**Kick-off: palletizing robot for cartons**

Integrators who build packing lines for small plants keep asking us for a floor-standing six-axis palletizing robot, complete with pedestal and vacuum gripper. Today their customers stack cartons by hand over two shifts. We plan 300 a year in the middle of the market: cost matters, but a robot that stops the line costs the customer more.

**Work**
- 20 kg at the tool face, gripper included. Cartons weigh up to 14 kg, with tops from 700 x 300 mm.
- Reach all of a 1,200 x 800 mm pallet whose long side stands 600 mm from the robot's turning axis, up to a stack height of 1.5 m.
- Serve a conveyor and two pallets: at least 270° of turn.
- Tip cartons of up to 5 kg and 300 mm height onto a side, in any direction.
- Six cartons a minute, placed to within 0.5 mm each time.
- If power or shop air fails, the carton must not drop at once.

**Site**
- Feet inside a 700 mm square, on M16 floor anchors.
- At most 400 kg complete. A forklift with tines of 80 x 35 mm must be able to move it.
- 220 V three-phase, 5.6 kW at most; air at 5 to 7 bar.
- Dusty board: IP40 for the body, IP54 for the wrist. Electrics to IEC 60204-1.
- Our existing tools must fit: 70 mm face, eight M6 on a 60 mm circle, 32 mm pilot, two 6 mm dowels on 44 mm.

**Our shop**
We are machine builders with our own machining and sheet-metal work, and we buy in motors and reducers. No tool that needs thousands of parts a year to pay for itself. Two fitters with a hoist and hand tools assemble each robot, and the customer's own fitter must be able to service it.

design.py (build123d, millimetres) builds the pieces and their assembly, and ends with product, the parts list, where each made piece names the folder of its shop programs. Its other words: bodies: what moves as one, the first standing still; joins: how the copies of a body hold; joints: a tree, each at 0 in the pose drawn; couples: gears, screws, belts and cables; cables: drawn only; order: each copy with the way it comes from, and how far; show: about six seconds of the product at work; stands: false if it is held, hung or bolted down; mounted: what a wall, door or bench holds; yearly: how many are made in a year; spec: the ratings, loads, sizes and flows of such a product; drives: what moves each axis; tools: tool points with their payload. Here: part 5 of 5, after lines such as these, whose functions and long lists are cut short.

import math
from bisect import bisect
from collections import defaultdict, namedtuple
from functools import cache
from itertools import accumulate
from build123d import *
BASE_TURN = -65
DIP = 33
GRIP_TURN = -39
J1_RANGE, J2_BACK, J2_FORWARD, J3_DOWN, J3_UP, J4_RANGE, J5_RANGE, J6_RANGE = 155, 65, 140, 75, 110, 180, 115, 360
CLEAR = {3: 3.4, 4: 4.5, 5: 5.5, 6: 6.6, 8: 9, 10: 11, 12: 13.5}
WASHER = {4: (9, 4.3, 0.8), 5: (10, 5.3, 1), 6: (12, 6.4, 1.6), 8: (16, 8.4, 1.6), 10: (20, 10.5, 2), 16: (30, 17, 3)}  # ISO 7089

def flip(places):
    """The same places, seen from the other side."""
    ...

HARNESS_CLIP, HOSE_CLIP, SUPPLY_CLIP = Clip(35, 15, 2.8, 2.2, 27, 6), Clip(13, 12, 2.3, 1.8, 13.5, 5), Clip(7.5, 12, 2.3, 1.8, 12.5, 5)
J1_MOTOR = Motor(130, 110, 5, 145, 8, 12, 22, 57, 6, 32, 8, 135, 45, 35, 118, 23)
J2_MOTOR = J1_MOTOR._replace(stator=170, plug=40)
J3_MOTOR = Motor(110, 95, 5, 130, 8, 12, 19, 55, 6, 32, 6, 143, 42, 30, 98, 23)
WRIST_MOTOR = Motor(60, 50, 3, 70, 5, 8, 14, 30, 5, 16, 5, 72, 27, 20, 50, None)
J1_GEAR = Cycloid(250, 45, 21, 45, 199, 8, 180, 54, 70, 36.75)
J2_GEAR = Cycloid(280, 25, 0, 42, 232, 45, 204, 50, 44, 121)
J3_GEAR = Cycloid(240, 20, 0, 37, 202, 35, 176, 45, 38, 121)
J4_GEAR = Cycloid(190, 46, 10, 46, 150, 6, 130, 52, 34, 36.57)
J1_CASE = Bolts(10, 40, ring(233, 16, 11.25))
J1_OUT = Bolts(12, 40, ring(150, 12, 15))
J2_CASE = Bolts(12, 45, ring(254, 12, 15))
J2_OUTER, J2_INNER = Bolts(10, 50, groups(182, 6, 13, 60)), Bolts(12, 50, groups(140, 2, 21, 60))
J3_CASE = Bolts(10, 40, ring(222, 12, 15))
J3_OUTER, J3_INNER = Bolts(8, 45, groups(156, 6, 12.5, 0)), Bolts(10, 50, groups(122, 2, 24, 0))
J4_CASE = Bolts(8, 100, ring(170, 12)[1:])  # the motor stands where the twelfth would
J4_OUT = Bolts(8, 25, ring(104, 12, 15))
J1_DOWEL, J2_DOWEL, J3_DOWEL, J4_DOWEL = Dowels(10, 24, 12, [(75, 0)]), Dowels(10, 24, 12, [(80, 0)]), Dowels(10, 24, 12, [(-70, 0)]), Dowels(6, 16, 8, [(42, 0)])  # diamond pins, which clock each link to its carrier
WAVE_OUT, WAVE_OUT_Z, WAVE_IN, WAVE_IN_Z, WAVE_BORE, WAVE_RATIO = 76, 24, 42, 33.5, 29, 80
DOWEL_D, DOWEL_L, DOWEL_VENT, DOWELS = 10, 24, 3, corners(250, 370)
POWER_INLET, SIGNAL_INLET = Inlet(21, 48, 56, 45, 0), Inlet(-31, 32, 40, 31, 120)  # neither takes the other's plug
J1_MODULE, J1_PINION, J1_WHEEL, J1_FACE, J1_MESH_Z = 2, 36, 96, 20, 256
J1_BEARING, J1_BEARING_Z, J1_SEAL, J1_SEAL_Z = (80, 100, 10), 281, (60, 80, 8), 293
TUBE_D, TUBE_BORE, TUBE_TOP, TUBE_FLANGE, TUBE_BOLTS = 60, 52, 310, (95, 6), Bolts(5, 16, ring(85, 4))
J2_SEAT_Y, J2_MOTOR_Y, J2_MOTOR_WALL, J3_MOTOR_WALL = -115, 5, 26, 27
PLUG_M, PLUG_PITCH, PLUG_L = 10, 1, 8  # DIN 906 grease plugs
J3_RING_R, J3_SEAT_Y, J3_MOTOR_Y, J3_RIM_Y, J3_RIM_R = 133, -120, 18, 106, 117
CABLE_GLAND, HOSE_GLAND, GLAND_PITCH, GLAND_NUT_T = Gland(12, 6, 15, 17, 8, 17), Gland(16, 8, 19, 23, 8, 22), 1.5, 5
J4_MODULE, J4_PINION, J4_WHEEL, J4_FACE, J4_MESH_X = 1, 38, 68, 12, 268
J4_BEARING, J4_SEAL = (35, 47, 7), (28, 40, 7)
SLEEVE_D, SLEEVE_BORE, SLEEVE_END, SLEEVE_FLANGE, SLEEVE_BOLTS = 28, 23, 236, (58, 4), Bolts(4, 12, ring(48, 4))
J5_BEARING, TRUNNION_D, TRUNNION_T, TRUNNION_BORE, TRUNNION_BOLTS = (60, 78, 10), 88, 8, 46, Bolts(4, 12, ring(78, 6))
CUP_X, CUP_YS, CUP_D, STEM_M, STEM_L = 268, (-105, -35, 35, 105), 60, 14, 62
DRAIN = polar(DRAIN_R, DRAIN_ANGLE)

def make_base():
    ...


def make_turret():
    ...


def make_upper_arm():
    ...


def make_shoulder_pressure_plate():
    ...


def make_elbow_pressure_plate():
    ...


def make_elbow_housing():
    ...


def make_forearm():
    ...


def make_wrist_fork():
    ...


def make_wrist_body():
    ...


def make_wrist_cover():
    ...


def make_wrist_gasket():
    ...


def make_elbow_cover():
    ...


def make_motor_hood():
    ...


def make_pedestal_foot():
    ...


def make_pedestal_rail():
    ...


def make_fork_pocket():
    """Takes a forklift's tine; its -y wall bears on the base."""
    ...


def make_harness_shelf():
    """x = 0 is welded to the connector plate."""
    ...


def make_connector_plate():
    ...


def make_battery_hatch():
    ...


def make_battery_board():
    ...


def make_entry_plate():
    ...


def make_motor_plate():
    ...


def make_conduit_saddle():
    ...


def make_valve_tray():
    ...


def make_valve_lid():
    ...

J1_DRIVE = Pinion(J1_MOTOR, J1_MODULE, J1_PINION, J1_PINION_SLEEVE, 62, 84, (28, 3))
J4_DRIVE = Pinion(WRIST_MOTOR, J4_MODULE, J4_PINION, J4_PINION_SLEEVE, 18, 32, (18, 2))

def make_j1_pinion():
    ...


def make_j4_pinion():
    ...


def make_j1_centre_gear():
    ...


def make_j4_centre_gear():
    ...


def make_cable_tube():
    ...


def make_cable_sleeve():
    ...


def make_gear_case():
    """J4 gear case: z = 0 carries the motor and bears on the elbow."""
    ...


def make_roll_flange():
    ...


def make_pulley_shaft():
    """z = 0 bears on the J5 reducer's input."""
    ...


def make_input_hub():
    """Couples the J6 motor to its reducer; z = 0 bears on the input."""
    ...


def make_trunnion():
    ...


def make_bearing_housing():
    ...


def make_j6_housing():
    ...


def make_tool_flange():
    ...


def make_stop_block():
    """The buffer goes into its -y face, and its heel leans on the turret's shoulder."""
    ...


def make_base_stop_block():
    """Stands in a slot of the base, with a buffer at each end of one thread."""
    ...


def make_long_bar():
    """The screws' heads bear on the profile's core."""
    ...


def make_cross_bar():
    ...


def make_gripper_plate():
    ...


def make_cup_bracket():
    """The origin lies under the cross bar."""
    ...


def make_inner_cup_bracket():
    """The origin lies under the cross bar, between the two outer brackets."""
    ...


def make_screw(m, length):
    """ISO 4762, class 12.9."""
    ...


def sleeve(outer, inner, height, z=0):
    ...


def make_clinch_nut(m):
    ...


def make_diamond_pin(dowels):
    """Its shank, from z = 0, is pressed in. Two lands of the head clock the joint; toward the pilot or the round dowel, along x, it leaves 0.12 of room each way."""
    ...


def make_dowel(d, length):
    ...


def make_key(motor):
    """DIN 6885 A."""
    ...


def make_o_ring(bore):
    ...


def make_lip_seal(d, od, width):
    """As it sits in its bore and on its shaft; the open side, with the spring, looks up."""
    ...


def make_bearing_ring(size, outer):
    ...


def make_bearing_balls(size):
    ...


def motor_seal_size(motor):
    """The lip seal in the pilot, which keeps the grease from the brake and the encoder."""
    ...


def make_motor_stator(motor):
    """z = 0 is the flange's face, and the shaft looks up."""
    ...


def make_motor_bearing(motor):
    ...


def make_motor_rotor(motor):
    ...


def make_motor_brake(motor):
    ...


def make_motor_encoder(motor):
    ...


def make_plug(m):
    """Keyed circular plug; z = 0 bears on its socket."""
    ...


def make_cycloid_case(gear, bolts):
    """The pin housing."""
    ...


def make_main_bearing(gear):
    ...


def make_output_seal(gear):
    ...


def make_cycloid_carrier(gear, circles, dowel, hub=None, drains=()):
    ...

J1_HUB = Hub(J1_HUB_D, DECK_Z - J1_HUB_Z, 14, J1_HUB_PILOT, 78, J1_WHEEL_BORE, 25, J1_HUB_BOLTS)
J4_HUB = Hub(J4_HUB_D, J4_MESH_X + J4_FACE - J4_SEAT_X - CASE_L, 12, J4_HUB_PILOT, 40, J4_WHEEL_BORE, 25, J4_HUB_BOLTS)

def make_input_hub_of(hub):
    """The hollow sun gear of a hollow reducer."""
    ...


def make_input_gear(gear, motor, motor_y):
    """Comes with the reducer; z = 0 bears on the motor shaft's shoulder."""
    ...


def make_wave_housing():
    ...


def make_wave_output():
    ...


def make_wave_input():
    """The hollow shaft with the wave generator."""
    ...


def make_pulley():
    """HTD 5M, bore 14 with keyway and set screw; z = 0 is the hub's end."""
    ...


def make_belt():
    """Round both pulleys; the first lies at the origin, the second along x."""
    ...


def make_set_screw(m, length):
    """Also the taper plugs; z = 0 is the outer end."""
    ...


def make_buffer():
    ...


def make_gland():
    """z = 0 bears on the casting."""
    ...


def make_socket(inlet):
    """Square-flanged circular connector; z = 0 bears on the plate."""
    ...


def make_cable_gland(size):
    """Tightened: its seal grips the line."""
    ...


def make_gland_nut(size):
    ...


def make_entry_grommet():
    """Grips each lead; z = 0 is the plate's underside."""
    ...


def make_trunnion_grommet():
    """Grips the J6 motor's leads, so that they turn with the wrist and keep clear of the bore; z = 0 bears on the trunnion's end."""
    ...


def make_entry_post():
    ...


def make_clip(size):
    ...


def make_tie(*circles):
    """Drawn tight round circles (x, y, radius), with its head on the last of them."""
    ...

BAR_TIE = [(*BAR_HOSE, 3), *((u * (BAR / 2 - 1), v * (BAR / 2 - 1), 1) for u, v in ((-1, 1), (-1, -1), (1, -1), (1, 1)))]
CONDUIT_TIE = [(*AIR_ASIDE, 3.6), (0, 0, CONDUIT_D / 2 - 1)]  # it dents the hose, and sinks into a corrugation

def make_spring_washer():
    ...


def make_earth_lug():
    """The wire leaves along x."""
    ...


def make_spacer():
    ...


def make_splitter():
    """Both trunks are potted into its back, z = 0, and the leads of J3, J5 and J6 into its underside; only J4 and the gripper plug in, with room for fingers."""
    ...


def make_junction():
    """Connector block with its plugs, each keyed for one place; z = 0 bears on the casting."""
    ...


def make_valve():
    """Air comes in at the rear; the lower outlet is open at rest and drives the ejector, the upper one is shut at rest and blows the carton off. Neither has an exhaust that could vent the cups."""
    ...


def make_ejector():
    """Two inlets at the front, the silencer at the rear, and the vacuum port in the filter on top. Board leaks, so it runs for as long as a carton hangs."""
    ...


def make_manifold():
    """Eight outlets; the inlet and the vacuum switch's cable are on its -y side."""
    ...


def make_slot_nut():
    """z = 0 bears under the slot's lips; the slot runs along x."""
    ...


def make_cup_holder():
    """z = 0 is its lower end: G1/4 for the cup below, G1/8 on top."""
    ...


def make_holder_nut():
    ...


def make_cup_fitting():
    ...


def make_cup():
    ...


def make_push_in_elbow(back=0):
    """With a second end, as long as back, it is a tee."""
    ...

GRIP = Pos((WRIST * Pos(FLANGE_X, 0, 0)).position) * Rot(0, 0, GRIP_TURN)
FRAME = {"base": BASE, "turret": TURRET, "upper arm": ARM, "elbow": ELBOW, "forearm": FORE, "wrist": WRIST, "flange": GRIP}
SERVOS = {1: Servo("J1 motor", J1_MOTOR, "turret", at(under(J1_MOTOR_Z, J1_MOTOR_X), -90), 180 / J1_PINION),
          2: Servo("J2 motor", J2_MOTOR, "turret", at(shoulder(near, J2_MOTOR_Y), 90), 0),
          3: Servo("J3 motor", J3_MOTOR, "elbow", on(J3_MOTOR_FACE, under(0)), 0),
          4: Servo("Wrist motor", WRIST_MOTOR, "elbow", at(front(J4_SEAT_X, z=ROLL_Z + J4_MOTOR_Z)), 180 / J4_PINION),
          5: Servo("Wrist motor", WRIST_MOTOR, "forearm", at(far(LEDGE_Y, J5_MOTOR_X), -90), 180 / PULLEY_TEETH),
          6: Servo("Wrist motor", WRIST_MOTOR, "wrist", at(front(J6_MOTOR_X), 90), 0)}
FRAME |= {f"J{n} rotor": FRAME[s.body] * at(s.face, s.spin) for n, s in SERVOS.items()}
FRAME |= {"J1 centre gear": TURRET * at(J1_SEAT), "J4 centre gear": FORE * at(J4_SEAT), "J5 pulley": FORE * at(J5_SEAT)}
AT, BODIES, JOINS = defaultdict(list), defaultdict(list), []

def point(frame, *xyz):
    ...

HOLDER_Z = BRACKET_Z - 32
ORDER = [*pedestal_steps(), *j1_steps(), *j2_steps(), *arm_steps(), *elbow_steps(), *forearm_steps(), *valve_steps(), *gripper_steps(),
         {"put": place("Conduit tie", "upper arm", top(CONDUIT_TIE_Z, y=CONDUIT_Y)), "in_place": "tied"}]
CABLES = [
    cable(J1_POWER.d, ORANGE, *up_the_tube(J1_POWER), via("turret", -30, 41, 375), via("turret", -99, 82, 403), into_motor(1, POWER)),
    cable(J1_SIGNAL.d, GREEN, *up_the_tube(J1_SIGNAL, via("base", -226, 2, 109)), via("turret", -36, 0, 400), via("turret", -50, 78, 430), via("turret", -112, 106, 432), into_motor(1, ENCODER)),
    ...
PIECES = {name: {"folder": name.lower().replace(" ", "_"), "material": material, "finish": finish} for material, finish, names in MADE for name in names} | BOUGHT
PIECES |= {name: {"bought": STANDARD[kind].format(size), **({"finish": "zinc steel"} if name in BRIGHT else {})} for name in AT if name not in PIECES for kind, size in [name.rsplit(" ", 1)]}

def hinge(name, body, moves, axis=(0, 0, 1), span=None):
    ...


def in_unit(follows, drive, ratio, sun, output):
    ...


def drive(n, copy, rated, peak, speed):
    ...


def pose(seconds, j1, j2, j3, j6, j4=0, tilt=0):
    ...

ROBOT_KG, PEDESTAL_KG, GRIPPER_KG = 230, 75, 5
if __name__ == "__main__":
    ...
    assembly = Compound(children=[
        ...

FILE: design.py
        *[spot * make_pedestal_rail() for spot in AT["Pedestal rail"]],  # Pedestal rail
        *[spot * make_pedestal_foot() for spot in AT["Pedestal foot"]],  # Pedestal foot
        *[spot * make_j1_centre_gear() for spot in AT["J1 centre gear"]],  # J1 centre gear
        *[spot * make_turret() for spot in AT["Turret"]],  # Turret
        *[spot * make_connector_plate() for spot in AT["Connector plate"]],  # Connector plate
        *[spot * make_harness_shelf() for spot in AT["Harness shelf"]],  # Harness shelf
        *[spot * make_battery_hatch() for spot in AT["Battery hatch"]],  # Battery hatch
        *[spot * make_battery_board() for spot in AT["Battery board"]],  # Battery board
        *[spot * make_base() for spot in AT["Base"]],  # Base
        *[spot * make_fork_pocket() for spot in AT["Fork pocket"]],  # Fork pocket
        *[spot * make_base_stop_block() for spot in AT["Base stop block"]],  # Base stop block
        *[spot * make_stop_block() for spot in AT["Stop block"]],  # Stop block
        *[spot * make_cable_tube() for spot in AT["Cable tube"]],  # Cable tube
        *[spot * make_entry_plate() for spot in AT["Entry plate"]],  # Entry plate
        *[spot * make_j1_pinion() for spot in AT["J1 pinion"]],  # J1 pinion
        *[spot * make_upper_arm() for spot in AT["Upper arm"]],  # Upper arm
        *[spot * make_shoulder_pressure_plate() for spot in AT["Shoulder pressure plate"]],  # Shoulder pressure plate
        *[spot * make_elbow_pressure_plate() for spot in AT["Elbow pressure plate"]],  # Elbow pressure plate
        *[spot * make_conduit_saddle() for spot in AT["Conduit saddle"]],  # Conduit saddle
        *[spot * make_elbow_housing() for spot in AT["Elbow housing"]],  # Elbow housing
        *[spot * make_gear_case() for spot in AT["Gear case"]],  # Gear case
        *[spot * make_j4_pinion() for spot in AT["J4 pinion"]],  # J4 pinion
        *[spot * make_j4_centre_gear() for spot in AT["J4 centre gear"]],  # J4 centre gear
        *[spot * make_cable_sleeve() for spot in AT["Cable sleeve"]],  # Cable sleeve
        *[spot * make_roll_flange() for spot in AT["Roll flange"]],  # Roll flange
        *[spot * make_elbow_cover() for spot in AT["Elbow cover"]],  # Elbow cover
        *[spot * make_motor_hood() for spot in AT["Motor hood"]],  # Motor hood
        *[spot * make_wrist_fork() for spot in AT["Wrist fork"]],  # Wrist fork
        *[spot * make_forearm() for spot in AT["Forearm"]],  # Forearm
        *[spot * make_wrist_body() for spot in AT["Wrist body"]],  # Wrist body
        *[spot * make_trunnion() for spot in AT["Trunnion"]],  # Trunnion
        *[spot * make_bearing_housing() for spot in AT["Bearing housing"]],  # Bearing housing
        *[spot * make_pulley_shaft() for spot in AT["Pulley shaft"]],  # Pulley shaft
        *[spot * make_motor_plate() for spot in AT["Motor plate"]],  # Motor plate
        *[spot * make_j6_housing() for spot in AT["J6 housing"]],  # J6 housing
        *[spot * make_input_hub() for spot in AT["Input hub"]],  # Input hub
        *[spot * make_tool_flange() for spot in AT["Tool flange"]],  # Tool flange
        *[spot * make_wrist_gasket() for spot in AT["Wrist gasket"]],  # Wrist gasket
        *[spot * make_wrist_cover() for spot in AT["Wrist cover"]],  # Wrist cover
        *[spot * make_valve_tray() for spot in AT["Valve tray"]],  # Valve tray
        *[spot * make_valve_lid() for spot in AT["Valve lid"]],  # Valve lid
        *[spot * make_gripper_plate() for spot in AT["Gripper plate"]],  # Gripper plate
        *[spot * make_long_bar() for spot in AT["Long bar"]],  # Long bar
        *[spot * make_cross_bar() for spot in AT["Cross bar"]],  # Cross bar
        *[spot * make_cup_bracket() for spot in AT["Cup bracket"]],  # Cup bracket
        *[spot * make_inner_cup_bracket() for spot in AT["Inner cup bracket"]],  # Inner cup bracket
        *[spot * make_cycloid_case(J1_GEAR, J1_CASE) for spot in AT["J1 reducer case"]],  # J1 reducer case
        *[spot * make_cycloid_carrier(J1_GEAR, (J1_OUT, TUBE_BOLTS), J1_DOWEL, J1_HUB, flip([DRAIN])) for spot in AT["J1 reducer carrier"]],  # J1 reducer carrier
        *[spot * make_input_hub_of(J1_HUB) for spot in AT["J1 reducer input"]],  # J1 reducer input
        *[spot * make_output_seal(J1_GEAR) for spot in AT["J1 reducer seal"]],  # J1 reducer seal
        *[spot * make_main_bearing(J1_GEAR) for spot in AT["J1 reducer main bearing"]],  # J1 reducer main bearing
        *[spot * make_bearing_ring(J1_BEARING, True) for spot in AT["J1 bearing outer ring"]],  # J1 bearing outer ring
        *[spot * make_bearing_ring(J1_BEARING, False) for spot in AT["J1 bearing inner ring"]],  # J1 bearing inner ring
        *[spot * make_bearing_balls(J1_BEARING) for spot in AT["J1 bearing balls"]],  # J1 bearing balls
        *[spot * make_lip_seal(*J1_SEAL) for spot in AT["Tube seal"]],  # Tube seal
        *[spot * make_socket(POWER_INLET) for spot in AT["Power socket"]],  # Power socket
        *[spot * make_socket(SIGNAL_INLET) for spot in AT["Signal socket"]],  # Signal socket
        *[spot * make_spacer() for spot in AT["Board spacer"]],  # Board spacer
        *[spot * make_buffer() for spot in AT["Base buffer"]],  # Base buffer
        *[spot * make_clip(HARNESS_CLIP) for spot in AT["Harness clip"]],  # Harness clip
        *[spot * make_clip(SUPPLY_CLIP) for spot in AT["Supply clip"]],  # Supply clip
        *[spot * make_earth_lug() for spot in AT["Earth lug"]],  # Earth lug
        *[spot * make_spring_washer() for spot in AT["Spring washer"]],  # Spring washer
        *[spot * make_set_screw(PLUG_M, PLUG_L) for spot in AT["Grease plug"]],  # Grease plug
        *[spot * make_entry_grommet() for spot in AT["Entry grommet"]],  # Entry grommet
        *[spot * make_entry_post() for spot in AT["Entry post"]],  # Entry post
        *[spot * make_motor_stator(J1_MOTOR) for spot in AT["J1 motor stator"]],  # J1 motor stator
        *[spot * make_motor_brake(J1_MOTOR) for spot in AT["J1 motor brake"]],  # J1 motor brake
        *[spot * make_motor_encoder(J1_MOTOR) for spot in AT["J1 motor encoder"]],  # J1 motor encoder
        *[spot * make_motor_rotor(J1_MOTOR) for spot in AT["J1 motor rotor"]],  # J1 motor rotor
        *[spot * make_motor_bearing(J1_MOTOR) for spot in AT["J1 motor bearing"]],  # J1 motor bearing
        *[spot * make_lip_seal(*motor_seal_size(J1_MOTOR)) for spot in AT["J1 motor seal"]],  # J1 motor seal
        *[spot * make_key(J1_MOTOR) for spot in AT["Key 6x32"]],  # Key 6x32
        *[spot * sleeve(J1_DRIVE.washer[0], CLEAR[8], J1_DRIVE.washer[1]) for spot in AT["End washer M8"]],  # End washer M8
        *[spot * make_plug(40) for spot in AT["Motor plug M40"]],  # Motor plug M40
        *[spot * make_plug(23) for spot in AT["Motor plug M23"]],  # Motor plug M23
        *[spot * make_plug(12) for spot in AT["Motor plug M12"]],  # Motor plug M12
        *[spot * make_cycloid_case(J2_GEAR, J2_CASE) for spot in AT["J2 reducer case"]],  # J2 reducer case
        *[spot * make_cycloid_carrier(J2_GEAR, (J2_OUTER, J2_INNER), J2_DOWEL) for spot in AT["J2 reducer carrier"]],  # J2 reducer carrier
        *[spot * make_input_gear(J2_GEAR, J2_MOTOR, J2_MOTOR_Y) for spot in AT["J2 reducer input"]],  # J2 reducer input
        *[spot * make_output_seal(J2_GEAR) for spot in AT["J2 reducer seal"]],  # J2 reducer seal
        *[spot * make_main_bearing(J2_GEAR) for spot in AT["J2 reducer main bearing"]],  # J2 reducer main bearing
        *[spot * make_motor_stator(J2_MOTOR) for spot in AT["J2 motor stator"]],  # J2 motor stator
        *[spot * make_motor_brake(J2_MOTOR) for spot in AT["J2 motor brake"]],  # J2 motor brake
        *[spot * make_motor_encoder(J2_MOTOR) for spot in AT["J2 motor encoder"]],  # J2 motor encoder
        *[spot * make_motor_rotor(J2_MOTOR) for spot in AT["J2 motor rotor"]],  # J2 motor rotor
        *[spot * make_motor_bearing(J2_MOTOR) for spot in AT["J2 motor bearing"]],  # J2 motor bearing
        *[spot * make_lip_seal(*motor_seal_size(J2_MOTOR)) for spot in AT["J2 motor seal"]],  # J2 motor seal
        *[spot * make_buffer() for spot in AT["Arm buffer"]],  # Arm buffer
        *[spot * make_gland() for spot in AT["Conduit gland"]],  # Conduit gland
        *[spot * make_cycloid_case(J3_GEAR, J3_CASE) for spot in AT["J3 reducer case"]],  # J3 reducer case
        *[spot * make_cycloid_carrier(J3_GEAR, (J3_OUTER, J3_INNER), J3_DOWEL) for spot in AT["J3 reducer carrier"]],  # J3 reducer carrier
        *[spot * make_input_gear(J3_GEAR, J3_MOTOR, J3_MOTOR_Y) for spot in AT["J3 reducer input"]],  # J3 reducer input
        *[spot * make_output_seal(J3_GEAR) for spot in AT["J3 reducer seal"]],  # J3 reducer seal
        *[spot * make_main_bearing(J3_GEAR) for spot in AT["J3 reducer main bearing"]],  # J3 reducer main bearing
        *[spot * make_motor_stator(J3_MOTOR) for spot in AT["J3 motor stator"]],  # J3 motor stator
        *[spot * make_motor_brake(J3_MOTOR) for spot in AT["J3 motor brake"]],  # J3 motor brake
        *[spot * make_motor_encoder(J3_MOTOR) for spot in AT["J3 motor encoder"]],  # J3 motor encoder
        *[spot * make_motor_rotor(J3_MOTOR) for spot in AT["J3 motor rotor"]],  # J3 motor rotor
        *[spot * make_motor_bearing(J3_MOTOR) for spot in AT["J3 motor bearing"]],  # J3 motor bearing
        *[spot * make_lip_seal(*motor_seal_size(J3_MOTOR)) for spot in AT["J3 motor seal"]],  # J3 motor seal
        *[spot * make_lip_seal(*J4_SEAL) for spot in AT["Sleeve seal"]],  # Sleeve seal
        *[spot * make_motor_stator(WRIST_MOTOR) for spot in AT["Wrist motor stator"]],  # Wrist motor stator
        *[spot * make_motor_brake(WRIST_MOTOR) for spot in AT["Wrist motor brake"]],  # Wrist motor brake
        *[spot * make_motor_encoder(WRIST_MOTOR) for spot in AT["Wrist motor encoder"]],  # Wrist motor encoder
        *[spot * make_motor_rotor(WRIST_MOTOR) for spot in AT["Wrist motor rotor"]],  # Wrist motor rotor
        *[spot * make_motor_bearing(WRIST_MOTOR) for spot in AT["Wrist motor bearing"]],  # Wrist motor bearing
        *[spot * make_lip_seal(*motor_seal_size(WRIST_MOTOR)) for spot in AT["Wrist motor seal"]],  # Wrist motor seal
        *[spot * make_key(WRIST_MOTOR) for spot in AT["Key 5x16"]],  # Key 5x16
        *[spot * sleeve(J4_DRIVE.washer[0], CLEAR[5], J4_DRIVE.washer[1]) for spot in AT["End washer M5"]],  # End washer M5
        *[spot * make_cycloid_case(J4_GEAR, J4_CASE) for spot in AT["J4 reducer case"]],  # J4 reducer case
        *[spot * make_cycloid_carrier(J4_GEAR, (J4_OUT, SLEEVE_BOLTS), J4_DOWEL, J4_HUB) for spot in AT["J4 reducer carrier"]],  # J4 reducer carrier
        *[spot * make_input_hub_of(J4_HUB) for spot in AT["J4 reducer input"]],  # J4 reducer input
        *[spot * make_output_seal(J4_GEAR) for spot in AT["J4 reducer seal"]],  # J4 reducer seal
        *[spot * make_main_bearing(J4_GEAR) for spot in AT["J4 reducer main bearing"]],  # J4 reducer main bearing
        *[spot * make_bearing_ring(J4_BEARING, True) for spot in AT["J4 bearing outer ring"]],  # J4 bearing outer ring
        *[spot * make_bearing_ring(J4_BEARING, False) for spot in AT["J4 bearing inner ring"]],  # J4 bearing inner ring
        *[spot * make_bearing_balls(J4_BEARING) for spot in AT["J4 bearing balls"]],  # J4 bearing balls
        *[spot * make_splitter() for spot in AT["Junction block"]],  # Junction block
        *[spot * make_junction() for spot in AT["Wrist junction block"]],  # Wrist junction block
        *[spot * make_trunnion_grommet() for spot in AT["Trunnion grommet"]],  # Trunnion grommet
        *[spot * make_cable_gland(CABLE_GLAND) for spot in AT["Cable gland"]],  # Cable gland
        *[spot * make_wave_housing() for spot in AT["Wave unit housing"]],  # Wave unit housing
        *[spot * make_wave_output() for spot in AT["Wave unit output"]],  # Wave unit output
        *[spot * make_wave_input() for spot in AT["Wave unit input"]],  # Wave unit input
        *[spot * make_bearing_ring(J5_BEARING, True) for spot in AT["J5 bearing outer ring"]],  # J5 bearing outer ring
        *[spot * make_bearing_ring(J5_BEARING, False) for spot in AT["J5 bearing inner ring"]],  # J5 bearing inner ring
        *[spot * make_bearing_balls(J5_BEARING) for spot in AT["J5 bearing balls"]],  # J5 bearing balls
        *[spot * make_pulley() for spot in AT["Pulley"]],  # Pulley
        *[spot * make_belt() for spot in AT["Belt"]],  # Belt
        *[spot * make_clip(HOSE_CLIP) for spot in AT["Hose clip"]],  # Hose clip
        *[spot * make_tie(*BAR_TIE) for spot in AT["Bar tie"]],  # Bar tie
        *[spot * make_tie(*CONDUIT_TIE) for spot in AT["Conduit tie"]],  # Conduit tie
        *[spot * make_valve() for spot in AT["Valve"]],  # Valve
        *[spot * make_ejector() for spot in AT["Ejector"]],  # Ejector
        *[spot * make_cable_gland(HOSE_GLAND) for spot in AT["Hose gland"]],  # Hose gland
        *[spot * make_gland_nut(CABLE_GLAND) for spot in AT["Gland nut M12"]],  # Gland nut M12
        *[spot * make_gland_nut(HOSE_GLAND) for spot in AT["Gland nut M16"]],  # Gland nut M16
        *[spot * make_slot_nut() for spot in AT["Slot nut"]],  # Slot nut
        *[spot * make_cup_holder() for spot in AT["Cup holder"]],  # Cup holder
        *[spot * make_holder_nut() for spot in AT["Holder nut"]],  # Holder nut
        *[spot * make_cup_fitting() for spot in AT["Cup fitting"]],  # Cup fitting
        *[spot * make_cup() for spot in AT["Cup"]],  # Cup
        *[spot * make_push_in_elbow() for spot in AT["Push-in elbow"]],  # Push-in elbow
        *[spot * make_push_in_elbow(18) for spot in AT["Push-in tee"]],  # Push-in tee
        *[spot * make_manifold() for spot in AT["Manifold"]],  # Manifold
        *[spot * make_clinch_nut(4) for spot in AT["Clinch nut M4"]],  # Clinch nut M4
        *[spot * make_clinch_nut(6) for spot in AT["Clinch nut M6"]],  # Clinch nut M6
        *[spot * make_dowel(6, 16) for spot in AT["Dowel 6x16"]],  # Dowel 6x16
        *[spot * make_dowel(DOWEL_D, DOWEL_L) for spot in AT["Dowel 10x24"]],  # Dowel 10x24
        *[spot * make_diamond_pin(J4_DOWEL) for spot in AT["Diamond pin 6x16"]],  # Diamond pin 6x16
        *[spot * make_diamond_pin(J1_DOWEL) for spot in AT["Diamond pin 10x24"]],  # Diamond pin 10x24
        *[spot * make_o_ring(13) for spot in AT["O-ring 13"]],  # O-ring 13
        *[spot * make_o_ring(37) for spot in AT["O-ring 37"]],  # O-ring 37
        *[spot * make_o_ring(41) for spot in AT["O-ring 41"]],  # O-ring 41
        *[spot * make_o_ring(47) for spot in AT["O-ring 47"]],  # O-ring 47
        *[spot * make_o_ring(53) for spot in AT["O-ring 53"]],  # O-ring 53
        *[spot * make_o_ring(73) for spot in AT["O-ring 73"]],  # O-ring 73
        *[spot * make_o_ring(101) for spot in AT["O-ring 101"]],  # O-ring 101
        *[spot * make_o_ring(121) for spot in AT["O-ring 121"]],  # O-ring 121
        *[spot * make_o_ring(153) for spot in AT["O-ring 153"]],  # O-ring 153
        *[spot * make_o_ring(202) for spot in AT["O-ring 202"]],  # O-ring 202
        *[spot * make_o_ring(205) for spot in AT["O-ring 205"]],  # O-ring 205
        *[spot * make_o_ring(235) for spot in AT["O-ring 235"]],  # O-ring 235
        *[spot * make_screw(3, 6) for spot in AT["Screw M3x6"]],  # Screw M3x6
        *[spot * make_screw(3, 10) for spot in AT["Screw M3x10"]],  # Screw M3x10
        *[spot * make_screw(4, 8) for spot in AT["Screw M4x8"]],  # Screw M4x8
        *[spot * make_screw(4, 12) for spot in AT["Screw M4x12"]],  # Screw M4x12
        *[spot * make_screw(4, 16) for spot in AT["Screw M4x16"]],  # Screw M4x16
        *[spot * make_screw(4, 20) for spot in AT["Screw M4x20"]],  # Screw M4x20
        *[spot * make_screw(4, 25) for spot in AT["Screw M4x25"]],  # Screw M4x25
        *[spot * make_screw(4, 40) for spot in AT["Screw M4x40"]],  # Screw M4x40
        *[spot * make_screw(5, 10) for spot in AT["Screw M5x10"]],  # Screw M5x10
        *[spot * make_screw(5, 16) for spot in AT["Screw M5x16"]],  # Screw M5x16
        *[spot * make_screw(5, 25) for spot in AT["Screw M5x25"]],  # Screw M5x25
        *[spot * make_screw(6, 8) for spot in AT["Screw M6x8"]],  # Screw M6x8
        *[spot * make_screw(6, 12) for spot in AT["Screw M6x12"]],  # Screw M6x12
        *[spot * make_screw(6, 16) for spot in AT["Screw M6x16"]],  # Screw M6x16
        *[spot * make_screw(6, 20) for spot in AT["Screw M6x20"]],  # Screw M6x20
        *[spot * make_screw(8, 12) for spot in AT["Screw M8x12"]],  # Screw M8x12
        *[spot * make_screw(8, 20) for spot in AT["Screw M8x20"]],  # Screw M8x20
        *[spot * make_screw(8, 25) for spot in AT["Screw M8x25"]],  # Screw M8x25
        *[spot * make_screw(8, 40) for spot in AT["Screw M8x40"]],  # Screw M8x40
        *[spot * make_screw(8, 45) for spot in AT["Screw M8x45"]],  # Screw M8x45
        *[spot * make_screw(8, 100) for spot in AT["Screw M8x100"]],  # Screw M8x100
        *[spot * make_screw(10, 20) for spot in AT["Screw M10x20"]],  # Screw M10x20
        *[spot * make_screw(10, 40) for spot in AT["Screw M10x40"]],  # Screw M10x40
        *[spot * make_screw(10, 50) for spot in AT["Screw M10x50"]],  # Screw M10x50
        *[spot * make_screw(12, 40) for spot in AT["Screw M12x40"]],  # Screw M12x40
        *[spot * make_screw(12, 45) for spot in AT["Screw M12x45"]],  # Screw M12x45
        *[spot * make_screw(12, 50) for spot in AT["Screw M12x50"]],  # Screw M12x50
        *[spot * make_screw(16, 40) for spot in AT["Screw M16x40"]],  # Screw M16x40
        *[spot * make_set_screw(4, 4) for spot in AT["Set screw M4x4"]],  # Set screw M4x4
        *[spot * sleeve(*WASHER[4]) for spot in AT["Washer M4"]],  # Washer M4
        *[spot * sleeve(*WASHER[5]) for spot in AT["Washer M5"]],  # Washer M5
        *[spot * sleeve(*WASHER[6]) for spot in AT["Washer M6"]],  # Washer M6
        *[spot * sleeve(*WASHER[8]) for spot in AT["Washer M8"]],  # Washer M8
        *[spot * sleeve(*WASHER[10]) for spot in AT["Washer M10"]],  # Washer M10
        *[spot * sleeve(*WASHER[16]) for spot in AT["Washer M16"]],  # Washer M16
    ])

product = {
    "name": "Six-axis palletizing robot",
    "yearly": 300,
    "pieces": PIECES,
    "bodies": {body: BODIES[body] for body in FRAME},
    "joins": JOINS,
    "joints": [hinge("J1", "base", "turret", span=[BASE_TURN - J1_RANGE, BASE_TURN + J1_RANGE]), hinge("J2", "turret", "upper arm", (0, 1, 0), [-J2_BACK, J2_FORWARD]),
               hinge("J3", "upper arm", "elbow", (0, 1, 0), [-J3_UP - DIP, J3_DOWN - DIP]), hinge("J4", "elbow", "forearm", (1, 0, 0), [-J4_RANGE, J4_RANGE]),
               hinge("J5", "forearm", "wrist", (0, 1, 0), [DIP - 90 - J5_RANGE, DIP - 90 + J5_RANGE]), hinge("J6", "wrist", "flange", span=[-GRIP_TURN - J6_RANGE, -GRIP_TURN + J6_RANGE]),
               *(hinge(f"J{n} rotor", s.body, f"J{n} rotor") for n, s in SERVOS.items()),
               *(hinge(name, body, name) for name, body in (("J1 centre gear", "turret"), ("J4 centre gear", "elbow"), ("J5 pulley", "forearm")))],
    "couples": [in_unit("J1 centre gear", "J1", J1_GEAR.ratio, "J1 reducer input-1", "J1 reducer carrier-1"),
                {"follows": "J1 rotor", "drive": "J1 centre gear", "ratio": -J1_WHEEL / J1_PINION, "between": ["J1 pinion-1", "J1 centre gear-1"]},
                in_unit("J2 rotor", "J2", -J2_GEAR.ratio, "J2 reducer input-1", "J2 reducer carrier-1"), in_unit("J3 rotor", "J3", J3_GEAR.ratio, "J3 reducer input-1", "J3 reducer carrier-1"),
                in_unit("J4 centre gear", "J4", J4_GEAR.ratio, "J4 reducer input-1", "J4 reducer carrier-1"),
                {"follows": "J4 rotor", "drive": "J4 centre gear", "ratio": -J4_WHEEL / J4_PINION, "between": ["J4 pinion-1", "J4 centre gear-1"]},
                in_unit("J5 pulley", "J5", WAVE_RATIO, "Wave unit input-1", "Wave unit output-1"),
                {"follows": "J5 rotor", "drive": "J5 pulley", "between": ["Pulley-2", "Pulley-1"], "belt": "Belt-1"},
                in_unit("J6 rotor", "J6", WAVE_RATIO, "Wave unit input-2", "Wave unit output-2")],
    # motor torque x ratio x efficiency (0.8 with a gear stage, else 0.85), or a reducer's own limit where that is less (the peaks of J2 and J3; J5 and J6)
    # J1's main bearing sets J2's limits, with the weight and the inertia forces at the shoulder: in work the controller gives J2 1600 N m with the arm drawn in and 2000 at full reach,
    # and J1 only its rated torque meanwhile, which tilts the bearing by 2410 of its 2450 N m; an emergency stop with both peaks tilts it by 4800 of 4900
    "drives": [drive(1, 1, 560, 1680, 110), drive(2, 1, 1440, 3350, 146), drive(3, 1, 740, 1960, 134), drive(4, 1, 66, 198, 273), drive(5, 2, 63, 137, 240), drive(6, 3, 63, 137, 375)],
    "tools": [{"on": "Tool flange-1", "at": point(GRIP, 0, 0, 0), "payload_kg": 20}],
    "cables": CABLES,
    "order": ORDER,
    "show": [pose(0.8, 45, 14, 4, 0), pose(0.8, 45, -8, -14, 0), pose(2.3, -115, -8, -14, 90), pose(1, -115, 34, -22, 90), pose(1.1, -60, -16, -24, 25, 70, -30), pose(1, 0, 0, 0, 0)],
    "stands": False,
    "mounted": [f"Pedestal foot-{k + 1}" for k in range(4)],  # two M16 floor anchors each
    "spec": {"grams": 1000 * (ROBOT_KG + PEDESTAL_KG + GRIPPER_KG), "volts": 220,
             "watts": 5600,  # from the supply; the six motors add up to 7.1 kW
             "ip": 40,
             # 0.6 bar below the air outside, not above
             "flows": [{"of": "air", "bar": 0.6, "in": point(GRIP, way * CUP_X, y, HOLDER_Z - 30), "out": point(GRIP, way * (CUP_X - 15), y, HOLDER_Z + STEM_L + 11), "bore": 3}
                       for way in (1, -1) for y in CUP_YS],
             "mates": [["Tool flange-1", "PCD 60"]]},
}
